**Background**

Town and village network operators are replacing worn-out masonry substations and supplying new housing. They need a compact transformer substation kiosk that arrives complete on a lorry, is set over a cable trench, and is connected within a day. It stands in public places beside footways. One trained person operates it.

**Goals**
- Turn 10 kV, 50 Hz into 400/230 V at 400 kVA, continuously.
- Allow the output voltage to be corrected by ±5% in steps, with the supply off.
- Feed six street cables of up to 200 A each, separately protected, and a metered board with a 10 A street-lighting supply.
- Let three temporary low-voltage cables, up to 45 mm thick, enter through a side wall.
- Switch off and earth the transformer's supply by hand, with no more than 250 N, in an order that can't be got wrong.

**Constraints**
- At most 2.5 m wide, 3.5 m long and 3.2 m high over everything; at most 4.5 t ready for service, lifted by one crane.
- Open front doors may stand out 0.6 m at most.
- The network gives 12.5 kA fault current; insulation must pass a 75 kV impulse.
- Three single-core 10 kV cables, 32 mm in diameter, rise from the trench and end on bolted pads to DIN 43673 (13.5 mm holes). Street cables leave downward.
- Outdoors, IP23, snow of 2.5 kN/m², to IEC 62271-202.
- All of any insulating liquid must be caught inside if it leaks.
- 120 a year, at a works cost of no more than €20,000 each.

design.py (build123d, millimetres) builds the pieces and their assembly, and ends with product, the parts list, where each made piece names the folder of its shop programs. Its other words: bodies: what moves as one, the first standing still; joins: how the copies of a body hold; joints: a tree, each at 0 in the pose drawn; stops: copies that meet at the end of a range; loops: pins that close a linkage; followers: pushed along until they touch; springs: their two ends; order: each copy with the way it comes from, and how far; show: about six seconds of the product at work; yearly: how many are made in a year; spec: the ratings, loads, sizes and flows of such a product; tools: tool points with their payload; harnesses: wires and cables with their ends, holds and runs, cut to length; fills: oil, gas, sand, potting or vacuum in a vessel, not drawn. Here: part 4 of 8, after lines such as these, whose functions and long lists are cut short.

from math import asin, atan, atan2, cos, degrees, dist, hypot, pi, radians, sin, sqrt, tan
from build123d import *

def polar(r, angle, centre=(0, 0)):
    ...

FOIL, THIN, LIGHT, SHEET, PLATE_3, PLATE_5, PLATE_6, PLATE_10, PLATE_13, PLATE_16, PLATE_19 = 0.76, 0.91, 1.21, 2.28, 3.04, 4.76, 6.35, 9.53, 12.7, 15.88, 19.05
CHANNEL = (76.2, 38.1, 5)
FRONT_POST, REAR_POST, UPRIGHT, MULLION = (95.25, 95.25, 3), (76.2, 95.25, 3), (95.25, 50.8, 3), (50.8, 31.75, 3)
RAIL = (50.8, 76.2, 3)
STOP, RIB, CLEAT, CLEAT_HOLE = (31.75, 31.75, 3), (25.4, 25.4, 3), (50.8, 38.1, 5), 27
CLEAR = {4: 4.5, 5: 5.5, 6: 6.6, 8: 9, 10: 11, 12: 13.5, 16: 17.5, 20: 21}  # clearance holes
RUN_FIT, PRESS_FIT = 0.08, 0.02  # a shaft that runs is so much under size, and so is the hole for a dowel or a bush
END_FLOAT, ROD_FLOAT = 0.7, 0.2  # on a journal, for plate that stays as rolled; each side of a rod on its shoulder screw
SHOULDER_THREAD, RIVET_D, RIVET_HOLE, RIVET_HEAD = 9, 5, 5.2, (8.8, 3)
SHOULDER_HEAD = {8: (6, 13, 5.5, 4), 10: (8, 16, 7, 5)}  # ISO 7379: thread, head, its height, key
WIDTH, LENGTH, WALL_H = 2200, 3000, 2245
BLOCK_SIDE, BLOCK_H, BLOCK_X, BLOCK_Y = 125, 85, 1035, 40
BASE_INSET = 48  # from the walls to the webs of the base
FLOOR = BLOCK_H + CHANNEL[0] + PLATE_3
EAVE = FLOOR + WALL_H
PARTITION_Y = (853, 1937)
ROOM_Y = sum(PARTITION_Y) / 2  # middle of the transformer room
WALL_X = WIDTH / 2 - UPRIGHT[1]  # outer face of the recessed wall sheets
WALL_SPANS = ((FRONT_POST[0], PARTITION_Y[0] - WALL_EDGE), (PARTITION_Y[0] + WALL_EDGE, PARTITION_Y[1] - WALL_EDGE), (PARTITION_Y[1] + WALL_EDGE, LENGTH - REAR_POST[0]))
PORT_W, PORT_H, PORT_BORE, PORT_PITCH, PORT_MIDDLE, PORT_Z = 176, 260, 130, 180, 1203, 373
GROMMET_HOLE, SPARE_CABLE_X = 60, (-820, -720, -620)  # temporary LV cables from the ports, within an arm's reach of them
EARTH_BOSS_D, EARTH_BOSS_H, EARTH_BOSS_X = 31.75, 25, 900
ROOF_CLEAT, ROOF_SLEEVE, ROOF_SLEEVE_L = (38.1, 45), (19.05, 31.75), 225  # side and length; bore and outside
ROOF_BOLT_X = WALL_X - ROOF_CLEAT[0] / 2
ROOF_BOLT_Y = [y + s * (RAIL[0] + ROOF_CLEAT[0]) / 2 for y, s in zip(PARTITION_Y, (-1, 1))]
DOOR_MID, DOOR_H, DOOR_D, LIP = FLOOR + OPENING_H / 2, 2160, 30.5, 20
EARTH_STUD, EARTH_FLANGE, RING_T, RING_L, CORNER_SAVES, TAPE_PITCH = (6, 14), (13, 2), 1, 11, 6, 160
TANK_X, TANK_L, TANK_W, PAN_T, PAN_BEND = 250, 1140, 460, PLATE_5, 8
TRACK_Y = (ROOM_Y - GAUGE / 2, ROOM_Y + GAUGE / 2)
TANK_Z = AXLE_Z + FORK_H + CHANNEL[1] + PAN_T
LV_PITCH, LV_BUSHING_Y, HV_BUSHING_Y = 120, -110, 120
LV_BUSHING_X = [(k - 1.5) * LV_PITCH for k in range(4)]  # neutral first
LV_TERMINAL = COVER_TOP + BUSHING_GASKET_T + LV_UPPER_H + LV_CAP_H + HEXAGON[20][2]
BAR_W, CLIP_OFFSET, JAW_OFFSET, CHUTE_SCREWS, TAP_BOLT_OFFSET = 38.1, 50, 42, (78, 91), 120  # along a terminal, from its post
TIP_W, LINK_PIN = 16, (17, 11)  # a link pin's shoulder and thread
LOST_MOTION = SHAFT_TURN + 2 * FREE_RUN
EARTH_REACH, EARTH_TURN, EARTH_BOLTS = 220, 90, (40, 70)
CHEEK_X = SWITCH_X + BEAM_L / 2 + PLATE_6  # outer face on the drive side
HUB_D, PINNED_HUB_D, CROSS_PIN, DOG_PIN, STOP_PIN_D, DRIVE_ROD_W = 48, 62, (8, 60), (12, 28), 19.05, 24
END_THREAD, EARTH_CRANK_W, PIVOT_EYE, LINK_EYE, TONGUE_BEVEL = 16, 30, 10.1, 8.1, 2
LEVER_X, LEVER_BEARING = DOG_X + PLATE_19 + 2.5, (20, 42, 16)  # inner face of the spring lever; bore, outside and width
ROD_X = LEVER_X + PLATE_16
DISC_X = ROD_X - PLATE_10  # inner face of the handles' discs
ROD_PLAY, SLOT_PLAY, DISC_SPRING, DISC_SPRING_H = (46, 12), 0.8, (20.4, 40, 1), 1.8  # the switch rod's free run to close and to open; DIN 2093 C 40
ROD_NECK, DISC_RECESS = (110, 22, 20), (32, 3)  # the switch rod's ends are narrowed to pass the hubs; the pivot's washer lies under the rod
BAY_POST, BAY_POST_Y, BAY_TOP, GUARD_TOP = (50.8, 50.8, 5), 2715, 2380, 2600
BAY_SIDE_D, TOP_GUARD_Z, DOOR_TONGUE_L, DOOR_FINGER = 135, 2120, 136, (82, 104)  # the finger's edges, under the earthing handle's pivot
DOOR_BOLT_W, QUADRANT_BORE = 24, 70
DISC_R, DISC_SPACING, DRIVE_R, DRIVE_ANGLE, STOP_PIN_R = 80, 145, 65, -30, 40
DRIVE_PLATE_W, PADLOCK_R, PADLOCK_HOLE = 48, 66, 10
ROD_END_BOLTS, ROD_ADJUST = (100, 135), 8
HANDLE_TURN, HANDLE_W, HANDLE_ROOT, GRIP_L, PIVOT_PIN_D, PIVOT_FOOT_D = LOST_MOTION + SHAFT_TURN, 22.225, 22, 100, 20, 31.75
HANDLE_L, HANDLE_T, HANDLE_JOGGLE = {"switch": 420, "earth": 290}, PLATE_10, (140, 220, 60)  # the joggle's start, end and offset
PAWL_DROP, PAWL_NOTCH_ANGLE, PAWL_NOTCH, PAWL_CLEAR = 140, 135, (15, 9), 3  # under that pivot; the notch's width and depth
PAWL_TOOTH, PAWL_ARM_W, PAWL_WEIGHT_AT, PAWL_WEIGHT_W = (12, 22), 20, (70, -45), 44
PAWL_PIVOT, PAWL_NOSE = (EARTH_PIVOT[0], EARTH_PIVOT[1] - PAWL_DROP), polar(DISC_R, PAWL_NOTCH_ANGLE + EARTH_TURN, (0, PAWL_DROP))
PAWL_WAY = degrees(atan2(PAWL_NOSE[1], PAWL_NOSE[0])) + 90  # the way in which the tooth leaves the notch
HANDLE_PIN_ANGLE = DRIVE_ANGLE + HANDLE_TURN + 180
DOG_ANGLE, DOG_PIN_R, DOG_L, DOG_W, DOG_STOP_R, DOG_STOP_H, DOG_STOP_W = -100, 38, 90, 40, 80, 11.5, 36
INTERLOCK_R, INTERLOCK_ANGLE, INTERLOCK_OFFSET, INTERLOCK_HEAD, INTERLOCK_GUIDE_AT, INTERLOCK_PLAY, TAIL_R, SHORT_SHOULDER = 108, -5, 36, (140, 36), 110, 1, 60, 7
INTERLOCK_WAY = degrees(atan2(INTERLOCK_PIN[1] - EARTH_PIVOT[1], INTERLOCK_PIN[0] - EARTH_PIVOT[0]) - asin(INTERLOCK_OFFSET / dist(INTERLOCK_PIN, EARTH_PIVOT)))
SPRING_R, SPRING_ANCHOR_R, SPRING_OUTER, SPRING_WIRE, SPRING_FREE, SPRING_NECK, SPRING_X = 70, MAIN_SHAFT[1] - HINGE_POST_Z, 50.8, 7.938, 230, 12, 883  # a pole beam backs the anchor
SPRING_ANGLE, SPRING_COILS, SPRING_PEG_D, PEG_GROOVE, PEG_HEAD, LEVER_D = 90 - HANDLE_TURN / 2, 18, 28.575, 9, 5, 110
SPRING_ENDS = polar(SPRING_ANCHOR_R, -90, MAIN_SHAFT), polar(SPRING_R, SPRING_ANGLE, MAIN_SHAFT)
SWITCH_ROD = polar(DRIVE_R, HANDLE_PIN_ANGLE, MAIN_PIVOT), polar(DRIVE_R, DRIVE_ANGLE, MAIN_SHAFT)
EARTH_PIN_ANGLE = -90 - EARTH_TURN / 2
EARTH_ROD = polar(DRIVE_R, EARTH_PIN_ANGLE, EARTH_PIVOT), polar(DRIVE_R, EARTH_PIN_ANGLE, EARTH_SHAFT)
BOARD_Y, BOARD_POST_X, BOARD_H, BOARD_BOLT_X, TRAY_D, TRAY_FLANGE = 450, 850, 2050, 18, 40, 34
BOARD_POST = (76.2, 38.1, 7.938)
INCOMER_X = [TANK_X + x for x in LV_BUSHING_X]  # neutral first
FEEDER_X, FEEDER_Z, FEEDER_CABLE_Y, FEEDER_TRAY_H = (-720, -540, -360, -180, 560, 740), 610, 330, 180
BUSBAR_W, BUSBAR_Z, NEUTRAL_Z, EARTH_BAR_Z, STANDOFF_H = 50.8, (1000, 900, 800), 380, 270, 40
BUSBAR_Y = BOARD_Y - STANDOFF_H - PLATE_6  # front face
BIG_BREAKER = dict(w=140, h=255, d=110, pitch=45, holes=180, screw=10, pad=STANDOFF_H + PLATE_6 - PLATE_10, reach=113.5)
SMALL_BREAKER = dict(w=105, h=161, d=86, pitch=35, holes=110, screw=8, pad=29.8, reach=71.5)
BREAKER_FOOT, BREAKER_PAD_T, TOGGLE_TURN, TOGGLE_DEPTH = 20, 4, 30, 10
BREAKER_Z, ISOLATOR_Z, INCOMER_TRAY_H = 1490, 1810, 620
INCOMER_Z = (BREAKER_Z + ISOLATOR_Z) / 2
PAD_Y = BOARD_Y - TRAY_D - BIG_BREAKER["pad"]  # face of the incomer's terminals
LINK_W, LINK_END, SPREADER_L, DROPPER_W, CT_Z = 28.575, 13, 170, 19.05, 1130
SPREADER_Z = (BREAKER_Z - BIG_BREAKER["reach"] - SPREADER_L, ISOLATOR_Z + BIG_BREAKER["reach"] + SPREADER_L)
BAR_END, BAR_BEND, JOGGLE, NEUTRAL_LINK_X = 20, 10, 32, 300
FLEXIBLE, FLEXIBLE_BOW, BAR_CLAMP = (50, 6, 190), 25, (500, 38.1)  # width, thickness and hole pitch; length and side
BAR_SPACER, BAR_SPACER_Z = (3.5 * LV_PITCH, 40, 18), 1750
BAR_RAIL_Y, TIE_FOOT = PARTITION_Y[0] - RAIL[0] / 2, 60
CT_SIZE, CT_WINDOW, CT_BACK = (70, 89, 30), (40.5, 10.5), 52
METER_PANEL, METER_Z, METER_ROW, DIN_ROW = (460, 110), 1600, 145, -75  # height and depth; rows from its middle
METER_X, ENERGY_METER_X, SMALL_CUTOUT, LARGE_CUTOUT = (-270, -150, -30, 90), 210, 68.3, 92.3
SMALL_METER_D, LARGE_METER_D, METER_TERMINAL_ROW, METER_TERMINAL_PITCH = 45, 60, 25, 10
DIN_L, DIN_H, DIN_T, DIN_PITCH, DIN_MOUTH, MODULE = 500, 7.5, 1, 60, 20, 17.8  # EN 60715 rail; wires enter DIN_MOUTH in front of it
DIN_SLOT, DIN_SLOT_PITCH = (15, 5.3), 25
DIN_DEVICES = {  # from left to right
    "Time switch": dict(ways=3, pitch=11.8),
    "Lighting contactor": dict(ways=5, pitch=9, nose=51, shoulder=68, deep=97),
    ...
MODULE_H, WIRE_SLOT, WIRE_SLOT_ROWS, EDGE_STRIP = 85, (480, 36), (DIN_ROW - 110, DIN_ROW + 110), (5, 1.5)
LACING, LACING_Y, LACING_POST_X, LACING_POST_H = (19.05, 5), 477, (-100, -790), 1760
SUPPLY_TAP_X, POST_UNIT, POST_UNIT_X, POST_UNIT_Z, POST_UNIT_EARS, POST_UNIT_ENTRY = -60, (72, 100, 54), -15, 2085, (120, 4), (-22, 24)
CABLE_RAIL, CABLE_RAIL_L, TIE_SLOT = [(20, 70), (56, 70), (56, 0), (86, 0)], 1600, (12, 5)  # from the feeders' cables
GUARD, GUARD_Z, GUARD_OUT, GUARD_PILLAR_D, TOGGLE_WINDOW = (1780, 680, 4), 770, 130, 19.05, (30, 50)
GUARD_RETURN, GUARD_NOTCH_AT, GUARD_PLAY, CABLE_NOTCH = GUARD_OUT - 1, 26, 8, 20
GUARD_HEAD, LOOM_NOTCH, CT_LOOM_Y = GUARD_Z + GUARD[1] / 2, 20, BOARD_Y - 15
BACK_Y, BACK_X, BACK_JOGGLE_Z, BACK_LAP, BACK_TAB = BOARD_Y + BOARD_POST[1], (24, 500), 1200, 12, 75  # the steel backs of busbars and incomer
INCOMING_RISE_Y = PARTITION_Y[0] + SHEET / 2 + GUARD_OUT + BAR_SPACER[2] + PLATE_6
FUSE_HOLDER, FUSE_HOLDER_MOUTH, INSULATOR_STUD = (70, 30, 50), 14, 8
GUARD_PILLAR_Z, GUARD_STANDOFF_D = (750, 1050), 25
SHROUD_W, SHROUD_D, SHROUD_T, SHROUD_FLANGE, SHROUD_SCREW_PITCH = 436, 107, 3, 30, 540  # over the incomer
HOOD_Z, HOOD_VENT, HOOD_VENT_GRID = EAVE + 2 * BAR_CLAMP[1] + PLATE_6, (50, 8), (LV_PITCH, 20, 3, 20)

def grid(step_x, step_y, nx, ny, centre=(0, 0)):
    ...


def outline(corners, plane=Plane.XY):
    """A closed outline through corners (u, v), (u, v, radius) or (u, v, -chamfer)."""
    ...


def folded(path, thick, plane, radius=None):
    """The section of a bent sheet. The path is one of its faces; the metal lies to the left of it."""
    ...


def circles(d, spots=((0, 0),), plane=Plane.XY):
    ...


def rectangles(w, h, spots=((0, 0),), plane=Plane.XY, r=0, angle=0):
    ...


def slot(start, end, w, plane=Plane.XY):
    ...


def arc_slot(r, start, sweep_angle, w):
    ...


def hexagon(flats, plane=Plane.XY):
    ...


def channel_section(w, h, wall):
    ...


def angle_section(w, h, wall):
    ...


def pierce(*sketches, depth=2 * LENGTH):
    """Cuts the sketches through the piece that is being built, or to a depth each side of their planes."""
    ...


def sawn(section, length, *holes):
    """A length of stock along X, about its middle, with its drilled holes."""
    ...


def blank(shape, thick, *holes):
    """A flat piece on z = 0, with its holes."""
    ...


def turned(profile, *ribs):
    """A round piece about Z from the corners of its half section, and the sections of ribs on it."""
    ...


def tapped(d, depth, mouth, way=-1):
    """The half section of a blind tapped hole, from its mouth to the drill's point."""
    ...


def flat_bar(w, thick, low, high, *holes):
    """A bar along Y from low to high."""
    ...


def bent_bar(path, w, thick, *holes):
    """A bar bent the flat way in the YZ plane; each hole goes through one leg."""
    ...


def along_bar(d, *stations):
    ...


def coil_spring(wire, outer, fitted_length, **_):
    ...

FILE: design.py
def make_switch_rod():
    """Past dead centre its slot lets the spring run ahead of the hand. If the blades stick, the hand drives them open; a welded contact stops it 25 degrees short of off."""
    length, (closing, opening), (neck, at_slot, at_eye) = dist(*SWITCH_ROD), ROD_PLAY, ROD_NECK
    with BuildPart() as rod:
        for start, end, w in ((-closing, neck, at_slot), (neck, length - neck, DRIVE_ROD_W), (length - neck, length, at_eye)):
            extrude(slot((start, 0), (end, 0), w), PLATE_10)
        pierce(slot((-closing, 0), (opening, 0), PIVOT_EYE + 0.3), circles(PIVOT_EYE, [(length, 0)]))
    return rod.part


def make_earth_rod():  # tapped M8
    bolts = [(dist(*EARTH_ROD) - u, 0) for u in ROD_END_BOLTS]
    return blank(slot((0, 0), bolts[0], DRIVE_ROD_W), PLATE_10, circles(PIVOT_EYE), circles(8, bolts))


def make_earth_rod_end():  # its slots set the rod's length, with the blades home and the handle at its stop
    return blank(slot((0, 0), (ROD_END_BOLTS[1] + ROD_ADJUST, 0), DRIVE_ROD_W), PLATE_10, circles(PIVOT_EYE),
                 *(slot((u - ROD_ADJUST, 0), (u + ROD_ADJUST, 0), CLEAR[8]) for u in ROD_END_BOLTS))


def shoulder_screw(d, long, thread_long):  # z = 0 is the shoulder's seat
    thread_d, across, high, key = SHOULDER_HEAD[d]
    with BuildPart() as screw:
        revolve(outline([(0, -thread_long), (thread_d / 2, -thread_long), (thread_d / 2, 0), (d / 2, 0), (d / 2, long), (across / 2, long), (across / 2, long + high), (0, long + high)], Plane.XZ), Axis.Z)
        pierce(hexagon(key, Plane.XY.offset(long + high)), depth=0.8 * key)
    return screw.part


def make_shoulder_screw():
    return shoulder_screw(10, 10, SHOULDER_THREAD)


def make_short_shoulder_screw():
    return shoulder_screw(10, SHORT_SHOULDER, SHOULDER_THREAD)


def make_link_pin():  # its nut is tightened on the shoulder, which leaves link and blades free
    return shoulder_screw(8, *LINK_PIN)


def make_spring_lever():
    """Turns on the shaft, on a bearing that takes the spring's overhung pull. Its slot strikes the dog well past dead centre, with 34 N m."""
    drive = polar(DRIVE_R, DRIVE_ANGLE)
    with BuildPart() as lever:
        extrude(circles(LEVER_D), PLATE_16)
        for tip in (drive, polar(SPRING_R, SPRING_ANGLE)):
            extrude(slot((0, 0), tip, SPRING_PEG_D + 10), PLATE_16)
        pierce(circles(LEVER_BEARING[1] - PRESS_FIT), circles(8, [drive]), arc_slot(DOG_PIN_R, DOG_ANGLE - LOST_MOTION, LOST_MOTION, DOG_PIN[0] + SLOT_PLAY))
    return lever.part


def spring_peg(reach):
    r, neck, low, high = SPRING_PEG_D / 2, SPRING_NECK / 2, reach - PEG_GROOVE / 2, reach + PEG_GROOVE / 2
    return turned([(0, 0), (r, 0), (r, low), (neck, low), (neck, high), (r, high), (r, high + PEG_HEAD, -1.5), (0, high + PEG_HEAD)])


def make_lever_peg():
    return spring_peg(SPRING_X - ROD_X)


def make_anchor_peg():
    return spring_peg(SPRING_X - CHEEK_X)


def make_toggle_spring():  # pulls 520 to 1470 N and gives the shaft 23 J; its lengths leave out the hooks' bows round the pegs
    return coil_spring(SPRING_WIRE, SPRING_OUTER, dist(*SPRING_ENDS) - SPRING_PEG_D)


def interlock_disc(notch, pin, slot_start, turn, *holes):
    """Each disc can turn only while the other's notch faces it."""
    return blank(circles(2 * DISC_R), PLATE_10, circles(PIVOT_PIN_D), circles(2 * DISC_R + 1, [polar(DISC_SPACING, notch)]),
                 circles(8, [polar(DRIVE_R, pin)]), arc_slot(STOP_PIN_R, slot_start, turn, STOP_PIN_D + SLOT_PLAY), *holes)


def switch_disc_blank():
    return interlock_disc(HANDLE_TURN - 90, HANDLE_PIN_ANGLE, 90, HANDLE_TURN, circles(PADLOCK_HOLE, [polar(PADLOCK_R, HANDLE_TURN)]))


def make_switch_disc():
    d, deep = DISC_RECESS
    with BuildPart() as disc:
        add(switch_disc_blank())
        pierce(circles(d, plane=Plane.XY.offset(PLATE_10)), depth=deep)
    return disc.part


def make_earth_disc():
    pawl_notch = rectangles(2 * PAWL_NOTCH[1], PAWL_NOTCH[0], [polar(DISC_R, PAWL_NOTCH_ANGLE)], angle=PAWL_WAY - EARTH_TURN)
    return interlock_disc(90, EARTH_PIN_ANGLE, -90 - EARTH_TURN, EARTH_TURN, pawl_notch)


def make_door_quadrant():
    """On the earthing disc: it stands before the mesh door's bolt until the last degree of earthing, and its tail butts on the interlock bar."""
    edge, side = DOOR_BOLT_W / 2 + 1, 2 * DISC_R
    heel = polar(INTERLOCK_OFFSET - INTERLOCK_HEAD[1] / 2 - INTERLOCK_PLAY, INTERLOCK_WAY + 90)
    with BuildSketch() as tail:
        Polygon((0, 0), (side, 0), (side, side), polar(side, INTERLOCK_WAY, heel), heel, align=None)
        Circle(TAIL_R, mode=Mode.INTERSECT)
    with BuildPart() as quadrant:
        extrude(circles(side - 10), PLATE_10)
        extrude(rectangles(side, side, [(edge + DISC_R, edge - DISC_R)]), PLATE_10, mode=Mode.INTERSECT)
        extrude(tail.sketch, PLATE_10)
        pierce(circles(QUADRANT_BORE))
    return quadrant.part


def make_door_pawl():
    """As the mesh door opens, its weight drops the tooth into the earthing disc: the earth can't be taken off until the door is shut again."""
    wide, long = PAWL_TOOTH
    with BuildPart() as pawl:
        extrude(slot((0, 0), PAWL_WEIGHT_AT, PAWL_WEIGHT_W), PLATE_10)
        extrude(slot((0, 0), polar(PAWL_CLEAR + long, PAWL_WAY, PAWL_NOSE), PAWL_ARM_W), PLATE_10)
        extrude(rectangles(long, wide, [polar(PAWL_CLEAR + long / 2, PAWL_WAY, PAWL_NOSE)], angle=PAWL_WAY), PLATE_10)
        extrude(slot((0, 0), ((BAY_POST[0] - PAWL_ARM_W) / 2, PAWL_DROP - sum(DOOR_FINGER) / 2), PAWL_ARM_W), PLATE_10)
        pierce(circles(PIVOT_PIN_D))
    return pawl.part


def handle_pivot(seat, play):  # tapped M10
    top, foot, r = ROD_X + play - CHEEK_X, PIVOT_FOOT_D / 2, (PIVOT_PIN_D - RUN_FIT) / 2
    return turned([(0, 0), (foot, 0), (foot, seat, -1), (r, seat), (r, top, -0.5), *tapped(10, END_THREAD, top)])


def make_handle_pivot():
    return handle_pivot(DISC_X - CHEEK_X, END_FLOAT)


def make_switch_pivot():
    return handle_pivot(DISC_X - DISC_SPRING_H - CHEEK_X, ROD_FLOAT - DISC_RECESS[1])

def make_disc_spring():  # its friction of 2.5 N m keeps the switch handle where it is left
    (bore, outside, thick), rise = DISC_SPRING, DISC_SPRING_H - DISC_SPRING[2]
    return turned([(bore / 2, 0), (outside / 2, rise), (outside / 2, rise + thick), (bore / 2, thick)])


def make_handle_stop():
    return blank(circles(STOP_PIN_D), DISC_X - CHEEK_X + 9)


def make_switch_handle_bar():  # joggled, so that a gloved hand has 73 between the two grips
    start, end, offset = HANDLE_JOGGLE
    return bent_bar([(HANDLE_ROOT, 0), (start, 0), (end, offset), (HANDLE_L["switch"], offset)], HANDLE_W, HANDLE_T)


def make_earth_handle_bar():
    return flat_bar(HANDLE_W, HANDLE_T, QUADRANT_BORE / 2, HANDLE_L["earth"])


def make_handle_grip():  # y = 0 is the end of the bar
    with BuildPart() as grip:
        extrude(rectangles(HANDLE_W + 6, HANDLE_T + 6, [(0, HANDLE_T / 2)], Plane.XZ.offset(GRIP_L), r=4), -GRIP_L - 3)
        extrude(rectangles(HANDLE_W, HANDLE_T, [(0, HANDLE_T / 2)], Plane.XZ), GRIP_L, mode=Mode.SUBTRACT)
    return grip.part


# ======== LV board: X across, Y up, Z toward the doors

def tray_bolt_rows(height):
    return [s * (height / 2 + TRAY_FLANGE - 12) for s in (-1, 1)]


def make_board_post():  # the three posts are drilled and tapped alike
    middle = FLOOR + BOARD_H / 2
    trays = [z + row for z, height in ((FEEDER_Z, FEEDER_TRAY_H), (INCOMER_Z, INCOMER_TRAY_H), (METER_Z, METER_PANEL[0])) for row in tray_bolt_rows(height)]
    return sawn(channel_section(*BOARD_POST), BOARD_H, circles(8, [(z - middle, 0) for z in (*BUSBAR_Z, *GUARD_PILLAR_Z, NEUTRAL_Z, EARTH_BAR_Z)]),
                circles(8, [(z - middle, s * BOARD_BOLT_X) for z in trays for s in (-1, 1)]), circles(5, grid(POST_UNIT_EARS[0], 0, 2, 1, (POST_UNIT_Z - middle, POST_UNIT_X))))


def make_board_tie():  # from the head of a post back to the partition
    reach = PARTITION_Y[0] - SHEET / 2 - BOARD_Y - BOARD_POST[2]
    return bent_bar([(reach, -TIE_FOOT), (reach, 0), (0, 0), (0, -TIE_FOOT)], BAR_W, PLATE_5)


def make_bar_rail():  # tapped M8; carries the clamp of the incoming bars
    return sawn(angle_section(*CLEAT), BAR_CLAMP[0], circles(8, grid(LV_PITCH, 0, 3, 1, (0, CLEAT_HOLE))))


def make_bar_clamp():  # a pair of them grips the four bars where they cross the partition
    long, side = BAR_CLAMP
    return sawn(rectangles(side, side, [(0, side / 2)], Plane.YZ), long, circles(CLEAR[8], grid(LV_PITCH, 0, 3, 1)))


def make_lacing_bar():  # the looms are tied to it
    return sawn(rectangles(*LACING, plane=Plane.YZ), BOARD_POST_X - BOARD_POST[0])


def make_lacing_post():
    return sawn(rectangles(*LACING, plane=Plane.YZ), LACING_POST_H)


def make_cable_rail():  # a tie through each pair of slots holds a feeder's cable
    with BuildPart() as rail:
        extrude(folded(CABLE_RAIL, SHEET, Plane.YZ), CABLE_RAIL_L / 2, both=True)
        pierce(rectangles(*TIE_SLOT, [spot for x in FEEDER_X for spot in grid(GROMMET_HOLE / 2, 0, 2, 1, (x, CABLE_RAIL[0][0] + TIE_SLOT[0]))], angle=90))
    return rail.part


def tray_bolts(bays, height):
    return [(x, y) for x in (BOARD_BOLT_X - bays * BOARD_POST_X / 2, bays * BOARD_POST_X / 2 - BOARD_BOLT_X, BOARD_BOLT_X)[:bays + 1] for y in tray_bolt_rows(height)]


def tray(bays, height, depth, thick, *holes):
    half, edge, face = height / 2, height / 2 + TRAY_FLANGE, depth - thick
    with BuildPart() as hat:
        extrude(folded([(-edge, 0), (-half, 0), (-half, face), (half, face), (half, 0), (edge, 0)], thick, Plane.YZ), bays * BOARD_POST_X / 2 - 4, both=True)
        pierce(circles(CLEAR[8], tray_bolts(bays, height)), *holes)
    return hat.part


def breaker_screws(size, centre=(0, 0)):
    """Four on the large frame, two across the corners of the small one."""
    return grid(size["pitch"], size["holes"], 2, 2, centre)[::1 if size is BIG_BREAKER else 3]


def breaker_terminals(size):
    return grid(size["pitch"], 2 * size["reach"], 3, 2)


def make_feeder_tray():  # tapped M5
    return tray(2, FEEDER_TRAY_H, TRAY_D, PLATE_5, circles(5, [spot for x in FEEDER_X for spot in breaker_screws(SMALL_BREAKER, (x, 0))]))


def shroud_screws(centre=(0, 0)):
    return grid(SHROUD_W + SHROUD_FLANGE + 2 * SHROUD_T, SHROUD_SCREW_PITCH, 2, 2, centre)


def make_incomer_tray():  # tapped M5 and M8
    x = INCOMER_X[2] - BOARD_POST_X / 2
    screws = [spot for z in (BREAKER_Z, ISOLATOR_Z) for spot in breaker_screws(BIG_BREAKER, (x, z - INCOMER_Z))]
    return tray(1, INCOMER_TRAY_H, TRAY_D, PLATE_5, circles(5, screws + shroud_screws((TANK_X - BOARD_POST_X / 2, 0))), circles(8, [(INCOMER_X[0] - BOARD_POST_X / 2, 0)]))


def make_incomer_shroud():
    """From the busbar guard up to the hood. Its sides are cut round the tray and run back to the steel; only the fronts of the isolator and the breaker stand out of it."""
    half, face, big, hat = SHROUD_W / 2, SHROUD_D - SHROUD_T, BIG_BREAKER, INCOMER_TRAY_H + 2 * PLATE_5
    low, high, joggle, loom = (z - INCOMER_Z for z in (GUARD_HEAD + 1, HOOD_Z - 2, BACK_JOGGLE_Z - 1, CT_Z + CT_SIZE[2] / 2))
    post, back = 1 - TRAY_D, 1 - TRAY_D - BOARD_POST[1]
    left, right = (Plane.YZ.offset(s * half) for s in (-1, 1))
    with BuildPart() as shroud:
        extrude(folded([(-half, back), (-half, face), (half, face), (half, back)], SHROUD_T, Plane.XZ.offset(-high), 2 * SHROUD_T), high - low)
        pierce(rectangles(INCOMER_TRAY_H + 2 * TRAY_FLANGE + 2, 2 * (BOARD_POST[1] + PLATE_5), [(0, back)], Plane.YZ), rectangles(hat + 2 * SHROUD_T, 2 * (4 * SHROUD_T - back), [(0, back)], Plane.YZ))
        pierce(rectangles(2 * high, 2 * BOARD_POST[1], [(0, back)], left), slot((loom, post), (loom, BOARD_Y - TRAY_D - CT_LOOM_Y), LOOM_NOTCH, left),
               outline([(joggle, back), (high, back), (high, post), (joggle + BOARD_POST[1], post)], right),
               rectangles(LACING[0] + 4, 2 * (BACK_Y - LACING_Y + 1), [(loom, back)], right), depth=2 * SHROUD_T)
        flange = extrude(folded([(half, 4 * SHROUD_T), (half, 0), (half + SHROUD_FLANGE, 0)], SHROUD_T, Plane.XZ, 2 * SHROUD_T), hat / 2, both=True)
        mirror(flange, Plane.YZ)
        pierce(rectangles(big["w"] - 4, 0.45 * big["h"] + 4, [(INCOMER_X[2] - TANK_X, z - INCOMER_Z) for z in (BREAKER_Z, ISOLATOR_Z)], r=4), circles(CLEAR[5], shroud_screws()))
    return shroud.part


def make_busbar_back():  # its tab shuts the guard's notch behind the neutral dropper
    low = -GUARD[1] / 2 - 3 * SHEET
    with BuildPart() as back:
        extrude(rectangles(*GUARD[:2]), SHEET)
        extrude(folded([(low, BACK_TAB), (low, 0), (0, 0)], SHEET, Plane.YZ.offset(INCOMER_X[0])), BUSBAR_W / 2, both=True)
    return back.part


def make_incomer_back():  # behind the shroud, and on under the incoming bars to their rail
    (left, right), face, top = BACK_X, BOARD_Y + 1, EAVE - CLEAT[2]
    path = [(BAR_RAIL_Y - CLEAT[0] + BACK_LAP, top), (face, top), (face, BACK_JOGGLE_Z + BACK_Y - face), (BACK_Y, BACK_JOGGLE_Z), (BACK_Y, GUARD_HEAD)]
    with BuildPart() as back:
        extrude(folded(path, SHEET, Plane.YZ.offset(left)), right - left)
        pierce(rectangles(BOARD_POST[0], 2 * (FLOOR + BOARD_H + 2), plane=Plane.XZ))  # round the middle post
    return back.part


def make_bar_hood():  # over the incoming bars, from their clamp to the front of the shroud; warm air leaves by slots between the bars
    half, drop, bolts = SHROUD_W / 2 + SHROUD_T + 1, HOOD_Z - EAVE + CLEAT[2], BAR_RAIL_Y - CLEAT_HOLE
    front, rear = BOARD_Y - TRAY_D - SHROUD_D - bolts, BAR_CLAMP[1] / 2
    with BuildPart() as cover:
        extrude(folded([(-half, -drop), (-half, 0), (half, 0), (half, -drop)], SHEET, Plane.XZ.offset(-rear)), rear - front)
        pierce(rectangles(4 * SHEET, 2 * (CLEAT[0] - CLEAT_HOLE + 1), grid(2 * half, 0, 2, 1)), circles(CLEAR[8], grid(LV_PITCH, 0, 3, 1)), rectangles(*HOOD_VENT, grid(*HOOD_VENT_GRID, (0, front / 2))))
    return cover.part


def din_rivets():
    """At the inner ends of the rail's outermost slots."""
    return grid(DIN_L - DIN_SLOT_PITCH - DIN_SLOT[0] + RIVET_HOLE, 0, 2, 1, (0, DIN_ROW))


def wire_slot(more=0, plane=Plane.XY):
    long, wide = WIRE_SLOT
    return slot(*grid(long - wide, 0, 2, 1), wide + 2 * more, plane)


def make_meter_panel():  # IEC 61554 cut-outs
    return tray(1, *METER_PANEL, SHEET, rectangles(SMALL_CUTOUT, SMALL_CUTOUT, [(x, METER_ROW) for x in METER_X]),
                rectangles(LARGE_CUTOUT, LARGE_CUTOUT, [(ENERGY_METER_X, METER_ROW)]), circles(RIVET_HOLE, din_rivets()), *(Pos(0, row) * wire_slot() for row in WIRE_SLOT_ROWS))


def make_edge_strip():  # z = 0 is the panel's face
    lap, wall = EDGE_STRIP
    with BuildPart() as strip:
        extrude(wire_slot(), -SHEET)
        for z in (0, -SHEET - wall):
            extrude(wire_slot(lap, Plane.XY.offset(z)), wall)
        pierce(wire_slot(-wall))
    return strip.part


def breaker_case(size, recess):
    w, h, d, floor = size["w"], size["h"], size["d"], size["pad"] - BREAKER_PAD_T
    pocket, pads = h / 2 - size["reach"] + LINK_END + 1, breaker_pads(size)
    with BuildPart() as case:
        extrude(rectangles(w, h, r=3), d - 8)
        extrude(rectangles(w - 8, 0.45 * h, r=3), d)
        extrude(rectangles(0.7 * size["pitch"], 2 * pocket, grid(size["pitch"], h, 3, 2), Plane.XY.offset(floor)), d, mode=Mode.SUBTRACT)
        extrude(circles(10, breaker_screws(size), Plane.XY.offset(BREAKER_FOOT)), d, mode=Mode.SUBTRACT)
        pierce(circles(5.4, breaker_screws(size)))
        pierce(circles(size["screw"] + 1, breaker_terminals(size), Plane.XY.offset(floor)), Pos(0, 0, d) * recess, depth=18)
        add(pads)
    return case.part


def breaker_pads(size):
    with BuildPart() as pads:
        extrude(rectangles(0.66 * size["pitch"], size["h"] - 2 * size["reach"], breaker_terminals(size), Plane.XY.offset(size["pad"])), -BREAKER_PAD_T)
        pierce(circles(size["screw"], breaker_terminals(size)))
    return pads.part


def breaker_toggle(size):
    with BuildPart() as toggle:
        extrude(circles(14, plane=Plane.YZ), size["pitch"] / 4, both=True)
        extrude(rectangles(size["pitch"] / 2 - 2, 10, r=2), TOGGLE_DEPTH + 22)
    return toggle.part


def make_main_breaker_case():
    return breaker_case(BIG_BREAKER, rectangles(BIG_BREAKER["pitch"] / 2, 24))


def make_main_breaker_handle():
    return breaker_toggle(BIG_BREAKER)


def make_isolator_case():
    return breaker_case(BIG_BREAKER, circles(12.1))


def make_isolator_handle():
    with BuildPart() as handle:
        extrude(circles(12), -16)
        extrude(circles(64), 10)
        extrude(slot((0, -22), (0, 46), 20), 42)
    return handle.part


def make_feeder_breaker_case():
    return breaker_case(SMALL_BREAKER, rectangles(SMALL_BREAKER["pitch"] / 2, 24))


def make_feeder_breaker_handle():
    return breaker_toggle(SMALL_BREAKER)


def make_busbar_insulator():
    with BuildPart() as post:
        extrude(circles(32), STANDOFF_H)
        extrude(outline([polar(20, 45 * k) for k in range(8)], Plane.XY.offset(0.3 * STANDOFF_H)), 0.4 * STANDOFF_H)
        extrude(circles(8), -INSULATOR_STUD)
        pierce(circles(8, plane=Plane.XY.offset(STANDOFF_H)), depth=14)
    return post.part


def make_flexible_link():  # copper foils with welded ends, from an LV bushing to its bar
    w, t, span = FLEXIBLE
    bow = [(-span / 2 + s * u, t + z) for s in (1, -1) for u, z in ((2 * FLEXIBLE_BOW, 0), (FLEXIBLE_BOW / 2, FLEXIBLE_BOW))[::s]]
    return bent_bar([(w / 2, t), *bow, (-span - w / 2, t)], w, t, circles(CLEAR[20]), along_bar(CLEAR[10], -span))


def make_incoming_bar():  # from a flexible link, over the partition, down to the board
    y, z = ROOM_Y + LV_BUSHING_Y, TANK_Z + LV_TERMINAL
    rise, top, front, bolt = INCOMING_RISE_Y - y, EAVE + BAR_CLAMP[1] + PLATE_6 - z, PAD_Y - PLATE_10 - PLATE_6 - y, SPREADER_Z[1] - z
    return bent_bar([(FLEXIBLE[0] / 2 - FLEXIBLE[2], 0), (rise, 0), (rise, top), (front, top), (front, bolt - BAR_END)], BUSBAR_W, PLATE_6,
                    along_bar(CLEAR[10], -FLEXIBLE[2]), circles(CLEAR[10], [(0, bolt)], Plane.XZ.offset(-front)), circles(CLEAR[8], [(0, BAR_SPACER_Z - z)], Plane.XZ.offset(-rise)))


def make_bar_spacer():  # tapped M8; ties the rising bars together, so that a short circuit doesn't wrench the bushings
    return blank(rectangles(*BAR_SPACER[:2], r=6), BAR_SPACER[2], circles(8, [(x, 0) for x in LV_BUSHING_X]), circles(CLEAR[8]))


def straight_link(length):
    return flat_bar(LINK_W, PLATE_10, -LINK_END, length + LINK_END, along_bar(CLEAR[10], 0, length))


def make_breaker_link():
    return straight_link(ISOLATOR_Z - BREAKER_Z - 2 * BIG_BREAKER["reach"])


def make_centre_spreader():
    return straight_link(SPREADER_L)


def make_side_spreader():
    edge, shift = LINK_W / 2, LV_PITCH - BIG_BREAKER["pitch"]
    flat = folded([(edge, -LINK_END), (edge, 35), (edge + shift, 35 + shift), (edge + shift, SPREADER_L + LINK_END)], LINK_W, Plane.XY, BAR_BEND)
    return blank(flat, PLATE_10, circles(CLEAR[10], [(0, 0), (shift, SPREADER_L)]))


def dropper(w, thick, length, offset, bolt, *holes):
    """From a bolt on a busbar, joggled out to pass the other bars, to a bolt at its far end."""
    far = Plane.XY.offset(offset)
    return bent_bar([(-BAR_END, 0), (JOGGLE, 0), (JOGGLE + offset, offset), (length + LINK_END, offset)], w, thick,
                    circles(CLEAR[bolt]), circles(CLEAR[bolt], [(0, length)], far), *(circles(d, [(0, y)], far) for d, y in holes))


def main_dropper(phase):
    return dropper(BAR_W, PLATE_10, SPREADER_Z[0] - BUSBAR_Z[phase], BUSBAR_Y - PAD_Y + PLATE_10, 10)


def make_main_dropper_a():
    return main_dropper(0)


def make_main_dropper_b():
    return main_dropper(1)


def make_main_dropper_c():
    return main_dropper(2)


def feeder_dropper(phase):
    return dropper(DROPPER_W, PLATE_6, BUSBAR_Z[phase] - FEEDER_Z - SMALL_BREAKER["reach"], BUSBAR_Y - BOARD_Y + TRAY_D + SMALL_BREAKER["pad"], 8)


def make_feeder_dropper_a():
    return feeder_dropper(0)


def make_feeder_dropper_b():
    return feeder_dropper(1)


def make_feeder_dropper_c():
    return feeder_dropper(2)


def make_neutral_dropper():
    return dropper(BUSBAR_W, PLATE_6, SPREADER_Z[1] - NEUTRAL_Z, TRAY_D - PLATE_6, 10, (CLEAR[8], INCOMER_Z - NEUTRAL_Z))


def make_neutral_link():
    return dropper(BAR_W, PLATE_6, NEUTRAL_Z - EARTH_BAR_Z, STANDOFF_H, 10)


def busbar(m8, m10):
    return blank(rectangles(2 * BOARD_POST_X + BUSBAR_W, BUSBAR_W), PLATE_6,
                 circles(CLEAR[8], [(x, 0) for x in (-BOARD_POST_X, 0, BOARD_POST_X, *m8)]), circles(CLEAR[10], [(x, 0) for x in m10]), circles(CLEAR[6], [(SUPPLY_TAP_X, 0)]))


def make_busbar():
    return busbar(sorted({x + k * SMALL_BREAKER["pitch"] for x in FEEDER_X for k in (-1, 0, 1)}), INCOMER_X[1:])


def make_neutral_bar():  # also the earth bar
    return busbar([], [INCOMER_X[0], NEUTRAL_LINK_X, *FEEDER_X])


def terminal_mouths(ways, pitch, centre, plane):
    """Cuts the mouths of a row of screw terminals into the unit that is being built."""
    pierce(rectangles(min(0.7 * pitch, 8), 7, grid(pitch, 0, ways, 1, centre), plane), depth=8)


def make_current_transformer():  # a screw in its lug presses on the bar
    w, h, t = CT_SIZE
    with BuildPart() as case:
        extrude(rectangles(w, h, [(0, h / 2 - CT_BACK)], r=6), t)
        extrude(rectangles(16, 8, [(0, CT_WINDOW[1] / 2 + 5)]), t + 14)
        pierce(rectangles(*CT_WINDOW), circles(5, [(0, t + 7)], Plane.XZ))
        terminal_mouths(2, METER_TERMINAL_PITCH, (0, t / 2), Plane.XZ.offset(CT_BACK))
    return case.part


def meter_case(cutout):
    return rectangles(cutout - 0.8, cutout - 0.8)


def panel_meter(bezel, cutout, front, deep, *terminals):
    with BuildPart() as meter:
        extrude(rectangles(bezel, bezel, r=2), front)
        extrude(meter_case(cutout), -deep)
        pierce(rectangles(0.8 * bezel, 0.6 * bezel, [(0, 0.08 * bezel)], Plane.XY.offset(front)), depth=0.5)
        for side, ways in zip((-1, 1), terminals):
            terminal_mouths(ways, METER_TERMINAL_PITCH, (0, side * METER_TERMINAL_ROW), Plane.XY.offset(-deep))
    return meter.part


def make_ammeter():
    return panel_meter(72, SMALL_CUTOUT, 6, SMALL_METER_D, 2)


def make_voltmeter():
    return panel_meter(72, SMALL_CUTOUT, 6, SMALL_METER_D, 2)


def make_energy_meter():  # currents on the lower row, voltages on the upper
    return panel_meter(96, LARGE_CUTOUT, 12, LARGE_METER_D, 6, 4)


def meter_clip(cutout):
    """A ratchet frame that is pushed along the case against the back of the panel."""
    return blank(rectangles(cutout + 8, cutout + 8, r=3), 12, meter_case(cutout))


def make_small_meter_clip():
    return meter_clip(SMALL_CUTOUT)


def make_large_meter_clip():
    return meter_clip(LARGE_CUTOUT)


def make_din_rail():  # EN 60715, 35 x 7.5
    with BuildPart() as rail:
        extrude(folded([(-17.5, 6.5), (-13.5, 6.5), (-13.5, 0), (13.5, 0), (13.5, 6.5), (17.5, 6.5)], DIN_T, Plane.YZ, 0.5), DIN_L / 2, both=True)
        pierce(rectangles(*DIN_SLOT, grid(DIN_SLOT_PITCH, 0, DIN_L // DIN_SLOT_PITCH, 1), r=2.6))
    return rail.part


def make_rail_rivet():  # as set
    (across, high), grip = RIVET_HEAD, DIN_T + SHEET
    with BuildPart() as rivet:
        with BuildSketch(Plane.XZ):
            with BuildLine():
                Polyline((across / 2, 0), (RIVET_D / 2, 0), (RIVET_D / 2, -grip / 2), (0, -grip / 2), (0, high))
                TangentArc((0, high), (across / 2, 0), tangent=(1, 0))
            make_face()
        revolve(axis=Axis.Z)
        mirror(about=Plane.XY.offset(-grip / 2))
    return rivet.part


def din_device(ways, pitch, high=MODULE_H, nose=45, shoulder=44, deep=68):
    """A modular device; z = 0 is the front face of its rail. Breakers have a toggle, the others a window."""
    w = ways * pitch
    with BuildPart() as case:
        extrude(rectangles(w, high, plane=Plane.XY.offset(-5.5)), shoulder + 5.5)
        extrude(rectangles(w, nose), deep)
        extrude(rectangles(w, 32), -5.5, mode=Mode.SUBTRACT)
        extrude(rectangles(w, 35.2), -1.2, mode=Mode.SUBTRACT)
        for s in (-1, 1):
            terminal_mouths(ways, pitch, (0, DIN_MOUTH), Plane.XZ.offset(s * high / 2))
        pierce(circles(5.5, grid(pitch, high - 16, ways, 2), Plane.XY.offset(shoulder)), depth=6)
        if pitch == MODULE:
            extrude(outline([(-6, deep), (6, deep), (12, deep + 7), (8, deep + 9)], Plane.YZ), w / 2 - 4, both=True)
        else:
            pierce(rectangles(w - 6, nose / 3, plane=Plane.XY.offset(deep)), depth=1)
    return case.part


def make_auxiliary_breaker():
    return din_device(**DIN_DEVICES["Auxiliary breaker"])


def make_lighting_breaker():
    return din_device(**DIN_DEVICES["Lighting breaker"])


def make_lighting_contactor():
    return din_device(**DIN_DEVICES["Lighting contactor"])


def make_time_switch():
    return din_device(**DIN_DEVICES["Time switch"])


def make_lamp_breaker():
    return din_device(**DIN_DEVICES["Lamp breaker"])


def make_neutral_block():
    return din_device(**DIN_DEVICES["Neutral block"])


def make_earth_block():
    return din_device(**DIN_DEVICES["Earth block"])


def make_test_block():  # its links short the current transformers while a meter is changed
    return din_device(**DIN_DEVICES["Test block"])


def post_unit(rounding):
    """A housing with a lid, two fixing ears and a cable entry below."""
    (w, h, deep), (span, thick) = POST_UNIT, POST_UNIT_EARS
    ears = grid(0, span, 1, 2)
    with BuildPart() as unit:
        extrude(rectangles(w, h, r=rounding + 4), 0.7 * deep)
        extrude(rectangles(w - 4, h - 4, r=rounding + 2), deep)
        fillet(unit.edges().group_by(Axis.Z)[-1], rounding)
        extrude(slot(*ears, 16), thick)
        pierce(circles(CLEAR[5], ears))
        pierce(circles(12, [POST_UNIT_ENTRY], Plane.XZ.offset(h / 2)), depth=8)
    return unit.part


def make_room_lamp():
    return post_unit(10)


def make_lighting_box():  # the street-lighting line comes to it through the flap in the wall
    return post_unit(2)


def make_guard_pillar():  # tapped M8 at both ends
    return turned([*reversed(tapped(8, 20, 0, 1)), (GUARD_PILLAR_D / 2, 0), (GUARD_PILLAR_D / 2, GUARD_OUT), *tapped(8, 20, GUARD_OUT)])


def make_guard_standoff():
    return turned([(0, -INSULATOR_STUD), (4, -INSULATOR_STUD), (4, 0), (GUARD_STANDOFF_D / 2, 0), (GUARD_STANDOFF_D / 2, GUARD_OUT), *tapped(8, 20, GUARD_OUT)])


def guard_standoffs():
    """Three across the guard's middle and two at its upper corners; its top stiffens it between those."""
    middle, upper = GUARD_PILLAR_Z
    return grid(BOARD_POST_X, 0, 3, 1, (0, middle)) + grid(2 * BOARD_POST_X, 0, 2, 1, (0, upper))


def make_busbar_guard():  # also over the feeders' terminals
    return blank(rectangles(*GUARD[:2]), GUARD[2], circles(CLEAR[8], [(x, z - GUARD_Z) for x, z in guard_standoffs()]), rectangles(*TOGGLE_WINDOW, [(x, FEEDER_Z - GUARD_Z) for x in FEEDER_X], r=5))


def guard_return(notches):
    """Shuts the guard back to its steel, round the posts and the loom. Y runs rearward; a notch is a place and a width."""
    deep, lacing, post = GUARD_RETURN + BOARD_POST[1], LACING_Y - BOARD_Y + GUARD_OUT, BOARD_POST[0] + GUARD_PLAY
    cuts = [*((x, w, GUARD_NOTCH_AT) for x, w in ((INCOMER_X[0], BUSBAR_W + GUARD_PLAY), *notches)),
            (GUARD_PLAY / 2, post + GUARD_PLAY, GUARD_RETURN), *((s * (BOARD_POST_X + post / 2), 2 * post, GUARD_RETURN) for s in (-1, 1)),
            (LACING_POST_X[0], LACING[0] + GUARD_PLAY, lacing - LOOM_NOTCH), (LACING_POST_X[1] - GUARD_PLAY, LACING[0] + 3 * GUARD_PLAY, lacing - GUARD_PLAY)]
    return blank(rectangles(GUARD[0], deep, [(0, deep / 2)]), GUARD[2], *(rectangles(w, 2 * (deep - start), [(x, deep)], r=5) for x, w, start in cuts))


def make_guard_top():
    return guard_return((x, BAR_W + GUARD_PLAY) for x in INCOMER_X[1:])


def make_guard_bottom():  # a slot for each core of a feeder's cable
    return guard_return((x + k * SMALL_BREAKER["pitch"], CABLE_NOTCH) for x in FEEDER_X for k in (-1, 0, 1))


def make_guard_end():
    return blank(rectangles(GUARD_RETURN, GUARD[1] - 2 * GUARD[2], [(GUARD_RETURN / 2, 0)]), GUARD[2])


def make_fuse_holder():  # its stud goes through the busbar, so that no wire is unfused
    (w, h, deep), terminal = FUSE_HOLDER, LACING_POST_X[0] - SUPPLY_TAP_X
    with BuildPart() as holder:
        extrude(rectangles(w, h, [(terminal / 2, 0)], r=3), 0.6 * deep)
        extrude(rectangles(w - 12, h - 8, [(terminal / 2, 0)], r=3), deep)
        extrude(circles(6), -16)
        terminal_mouths(1, METER_TERMINAL_PITCH, (terminal, FUSE_HOLDER_MOUTH), Plane.XZ.offset(-h / 2))
    return holder.part


# ======== Where each copy sits, what moves with it, what holds it, and how it goes in

UP, DOWN, LEFT, RIGHT, FRONT, REAR = (Vector(v) for v in ((0, 0, 1), (0, 0, -1), (-1, 0, 0), (1, 0, 0), (0, -1, 0), (0, 1, 0)))
SIDES, PHASES = (-1, 1), "ABC"
CRANE, REAR_DOORWAY = UP * 3000, REAR * 1200
PLACES, BODIES = {}, {"frame": []}
ORDER, JOINS, JOINTS, STOPS, LOOPS, FOLLOWERS, SPRINGS, HARNESSES = [], [], [], [], [], [], [], []


def at(x, y, z, up=UP, along=None):
    """A piece's place: its origin, and the ways of its Z and X axes."""
    return Plane((x, y, z), along or (REAR if abs(up.X) > 0.9 else RIGHT), up).location


def way(place, x, y, z):
    """A direction of a placed piece, in the product's frame."""
    return (place * Pos(x, y, z)).position - place.position


def name_copies(piece, places, body=None):
    known = PLACES.setdefault(piece, [])
    places = [places] if isinstance(places, Location) else places
    names = [f"{piece}-{len(known) + k + 1}" for k in range(len(places))]
    known += places
    if body:
        BODIES.setdefault(body, []).extend(names)
    return names


def step(names, *moves, **words):
    """A step of the order; the moves lead from the copies' places outward."""
    route = {"path": list(moves)} if len(moves) > 1 else {"from": moves[0].normalized(), "travel": moves[0].length} if moves else {}
    return {"put": list(names), **route, **words}


def join(kind, these, those):
    """Pairs two lists of copies off; the shorter one is repeated."""
    JOINS.extend([these[k % len(these)], those[k % len(those)], kind] for k in range(max(len(these), len(those))))


def fit(steps, piece, places, *moves, body=None, **joins):
    """Puts copies of a piece as one step and joins them (weld=[...], glue=[...]); gives their names."""
    names = name_copies(piece, places, body)
    steps.append(step(names, *moves))
    for kind, those in joins.items():
        join(kind, *((those, names) if kind == "weld" else (names, those)))
    return names


def aside(steps, name):
    """Opens a group that is built on the bench; gives its list of steps."""
    steps.append({"group": name, "steps": []})
    return steps[-1]["steps"]


def bolt_up(steps, d, length, seats, grip=None, kind="Bolt", nut="Nut", body=None, away=(), nut_away=()):
    """Screws that bear at the seats, all one way round: into tapped holes, or with nuts behind a grip. away, nut_away: their further moves out."""
    out = way(seats[0], 0, 0, 1)
    bolts = fit(steps, f"{kind} M{d}x{length}", seats, out * (length + 2), *away, body=body)
    if grip:
        fit(steps, f"{nut} M{d}", [s * at(0, 0, -grip, DOWN) for s in seats], out * (grip - length - 2), *nut_away, body=body)
    return bolts


def hinge(name, on, point, axis, span=None, **words):
    JOINTS.append({"name": name, "type": "hinge", "on": on, "moves": name, "at": point, "axis": axis, **({"range": span} if span else {}), **words})


def slide(name, on, point, axis, span, **words):
    JOINTS.append({"name": name, "type": "slide", "on": on, "moves": name, "at": point, "axis": axis, "range": span, **words})


def stop(joint, value, first, second):
    STOPS.append({"joint": joint, "at": value, "between": [first, second]})


class Loom:
    """A harness that is laid after a copy: its ends and ties, the runs between them, and its wires."""

    def __init__(self, name, after):
        self.ends, self.holds, self.runs, self.wires = {}, {}, [], []
        HARNESSES.append({"name": name, "after": after, "ends": self.ends, "holds": self.holds, "runs": self.runs, "wires": self.wires})

    def end(self, name, on, by, point, out, **words):
        self.ends[name] = {"on": on, "by": by, "at": point, "out": out, **words}
        return name

    def hold(self, kind, point, along, **words):
        name = f"{kind} {len(self.holds) + 1}"
        self.holds[name] = {**words, "at": Vector(point), "along": along}
        return name

    def tie(self, to, point, along):
        return self.hold("tie", point, along, tie=to)

    def taped_run(self, start, end, on, before, after):
        """Sleeved wires that are taped to a copy between the last of the corners before and the first of those after."""
        reach = after[0] - before[-1]
        count = max(1, round(reach.length / TAPE_PITCH))
        stations = [start, *(self.hold("tape", before[-1] + reach * ((k + 0.5) / count), reach.normalized(), by="tape", on=on) for k in range(count)), end]
        for k, (a, b) in enumerate(zip(stations, stations[1:])):
            self.run(a, b, *before * (k == 0), *after * (k == count), cover="brown sleeve")

    def run(self, start, end, *corners, **words):
        """Wires that are bent by hand round the corners; each corner saves a little length."""
        places = {**self.ends, **self.holds}
        points = [Vector(p) for p in (places[start]["at"], *corners, places[end]["at"])]
        legs = [b - a for a, b in zip(points, points[1:])]
        lugs = sum(RING_L for name in (start, end) if places[name].get("by", "").startswith("ring"))
        length = sum(leg.length for leg in legs) - sum(CORNER_SAVES * (a.get_angle(b) / 90) ** 3 for a, b in zip(legs, legs[1:])) - lugs
        self.runs.append({"via": [start, round(length), *corners, end], "dressed": True, **words})

    def trunk(self, ties):
        """From tie to tie, in a spiral wrap that keeps the wires off the steel."""
        for start, end in zip(ties, ties[1:]):
            self.run(start, end, cover="grey spiral")
        return ties

    def wire(self, net, size, amps, *pins):
        """One wire, or a daisy chain from pin to pin."""
        self.wires += [[net, start, end, size, amps] for start, end in zip(pins, pins[1:])]


def weld_earth_stud(steps, place, lean, to, body=None, away=()):
    """Gives the stud, the seat of its ring lug, the way in which the wire leaves, and its body."""
    stud = fit(steps, "Earth stud", place, way(place, 0, 0, 80), *away, body=body, weld=to)
    return stud[0], place * Pos(0, 0, EARTH_FLANGE[1]), (lean + DOWN).normalized(), body


def bond(steps, name, studs, length, sag, *away):
    """A flexible earth wire across a hinge, hanging in a loop between two studs."""
    nuts = [fit(steps, "Flange nut", seat * Pos(0, 0, RING_T), way(seat, 0, 0, EARTH_STUD[1]), *path, body=body)[0] for (_, seat, _, body), path in zip(studs, away or ((), ()))]
    loom = Loom(f"{name} bond", nuts[-1])
    ends = [loom.end(end, stud, "ring M6", seat.position, out, row=way(seat, 0, 0, 1)) for end, (stud, seat, out, _) in zip(("fixed", "swung"), studs)]
    loom.runs.append([ends[0], length, sag, ends[1]])
    loom.wire("PE", "6 mm2 flex green-yellow", 0, *(f"{end}.1" for end in ends))


def weld_cabin():
    z, x = BLOCK_H + CHANNEL[0] / 2, WIDTH / 2 - BASE_INSET
    sides = fit(ORDER, "Side channel", [at(s * x, LENGTH / 2, z, RIGHT * s) for s in SIDES], CRANE)
    stations = [(BASE_INSET, FRONT), (BOARD_Y, REAR), *((y - CHANNEL[1] / 2, REAR) for y in (*PARTITION_Y, *TRACK_Y, BAY_POST_Y - 250)), (LENGTH - BASE_INSET, REAR)]
    cross = fit(ORDER, "Cross channel", [at(0, y, z, flanges) for y, flanges in stations], CRANE, weld=sides[:1])
    join("weld", cross, sides[1:])
    fit(ORDER, "Earth boss", [at(s * EARTH_BOSS_X, LENGTH - BASE_INSET + CHANNEL[2], z, REAR) for s in SIDES], REAR * 100, weld=cross[-1:])
    floors = [fit(ORDER, piece, Pos(0, y, FLOOR - PLATE_3), CRANE, weld=sides)[0] for piece, y in zip(("LV floor", "Transformer floor", "HV floor"), (0, *PARTITION_Y))]
    join("weld", cross, [floors[k] for k in (0, 0, 1, 1, 1, 1, 2, 2)])

    x = (WIDTH - FRONT_POST[1]) / 2
    front = fit(ORDER, "Front post", [at(s * x, FRONT_POST[0] / 2, FLOOR + WALL_H / 2, RIGHT, UP) for s in SIDES], CRANE, weld=floors[:1])
    rear = fit(ORDER, "Rear post", [at(s * x, LENGTH - REAR_POST[0] / 2, FLOOR + WALL_H / 2, RIGHT, UP) for s in SIDES], CRANE, weld=floors[2:])
    x, z = WALL_X + UPRIGHT[1] / 2, EAVE - RAIL[1] / 2
    uprights = fit(ORDER, "Upright", [at(s * x, y, DOOR_MID, RIGHT, UP) for y in PARTITION_Y for s in SIDES], CRANE, weld=[floors[k] for k in (0, 0, 2, 2)])
    mullion = fit(ORDER, "Mullion", at(0, LENGTH - MULLION[0] / 2, DOOR_MID, RIGHT, UP), CRANE, weld=floors[2:])
    walls = [fit(ORDER, piece, at(0, y + SHEET / 2, FLOOR, FRONT), CRANE, weld=[*uprights[k:k + 2], floors[1]])[0] for piece, y, k in zip(("LV partition", "HV partition"), PARTITION_Y, (0, 2))]
    rails = fit(ORDER, "Side rail", [at(s * x, (LENGTH + FRONT_POST[0] - REAR_POST[0]) / 2, z, UP, REAR) for s in SIDES], CRANE, weld=front + rear + uprights)
    fit(ORDER, "Head rail", Pos(0, RAIL[0] / 2, z), CRANE, weld=front)
    fit(ORDER, "Head rail", Pos(0, LENGTH - RAIL[0] / 2, z), CRANE, weld=rear + mullion)
    ties = [fit(ORDER, "Cross rail", Pos(0, y, z), CRANE, weld=[*rails, wall])[0] for y, wall in zip(PARTITION_Y, walls)]
    posts = front + uprights + rear
    for piece, bay, side in (("Outlet wall", 0, 0), ("LV wall", 0, 1), ("Port wall", 1, 0), ("HV wall", 2, 0), ("HV wall", 2, 1)):
        place = at((-WALL_X, WALL_X - SHEET)[side], WALL_SPANS[bay][0], FLOOR, RIGHT)
        fit(ORDER, piece, place, CRANE, weld=[posts[2 * bay + side], posts[2 * bay + side + 2], rails[side], floors[bay]])
    fit(ORDER, "Port frame", at(SHEET - WALL_X, PORT_MIDDLE, PORT_Z, RIGHT), RIGHT * 100, CRANE, weld=["Port wall-1"])
    cleats = fit(ORDER, "Roof cleat", [Pos(s * ROOF_BOLT_X, y, EAVE - ROOF_CLEAT[1]) for y in ROOF_BOLT_Y for s in SIDES], CRANE, weld=rails)
    join("weld", cleats, [tie for tie in ties for _ in SIDES])


def stand_cabin():
    """All that is welded so far is painted as one and lifted onto the blocks."""
    ORDER[:] = [{"group": "cabin", "steps": ORDER[:]}]
    blocks = fit(ORDER, "Corner block", [Pos(s * BLOCK_X, y, 0) for y in (BLOCK_Y, LENGTH - BLOCK_Y) for s in SIDES])
    join("rests", ["Side channel-1", "Side channel-2"], blocks)
    ORDER.append(step(["@cabin"], CRANE))
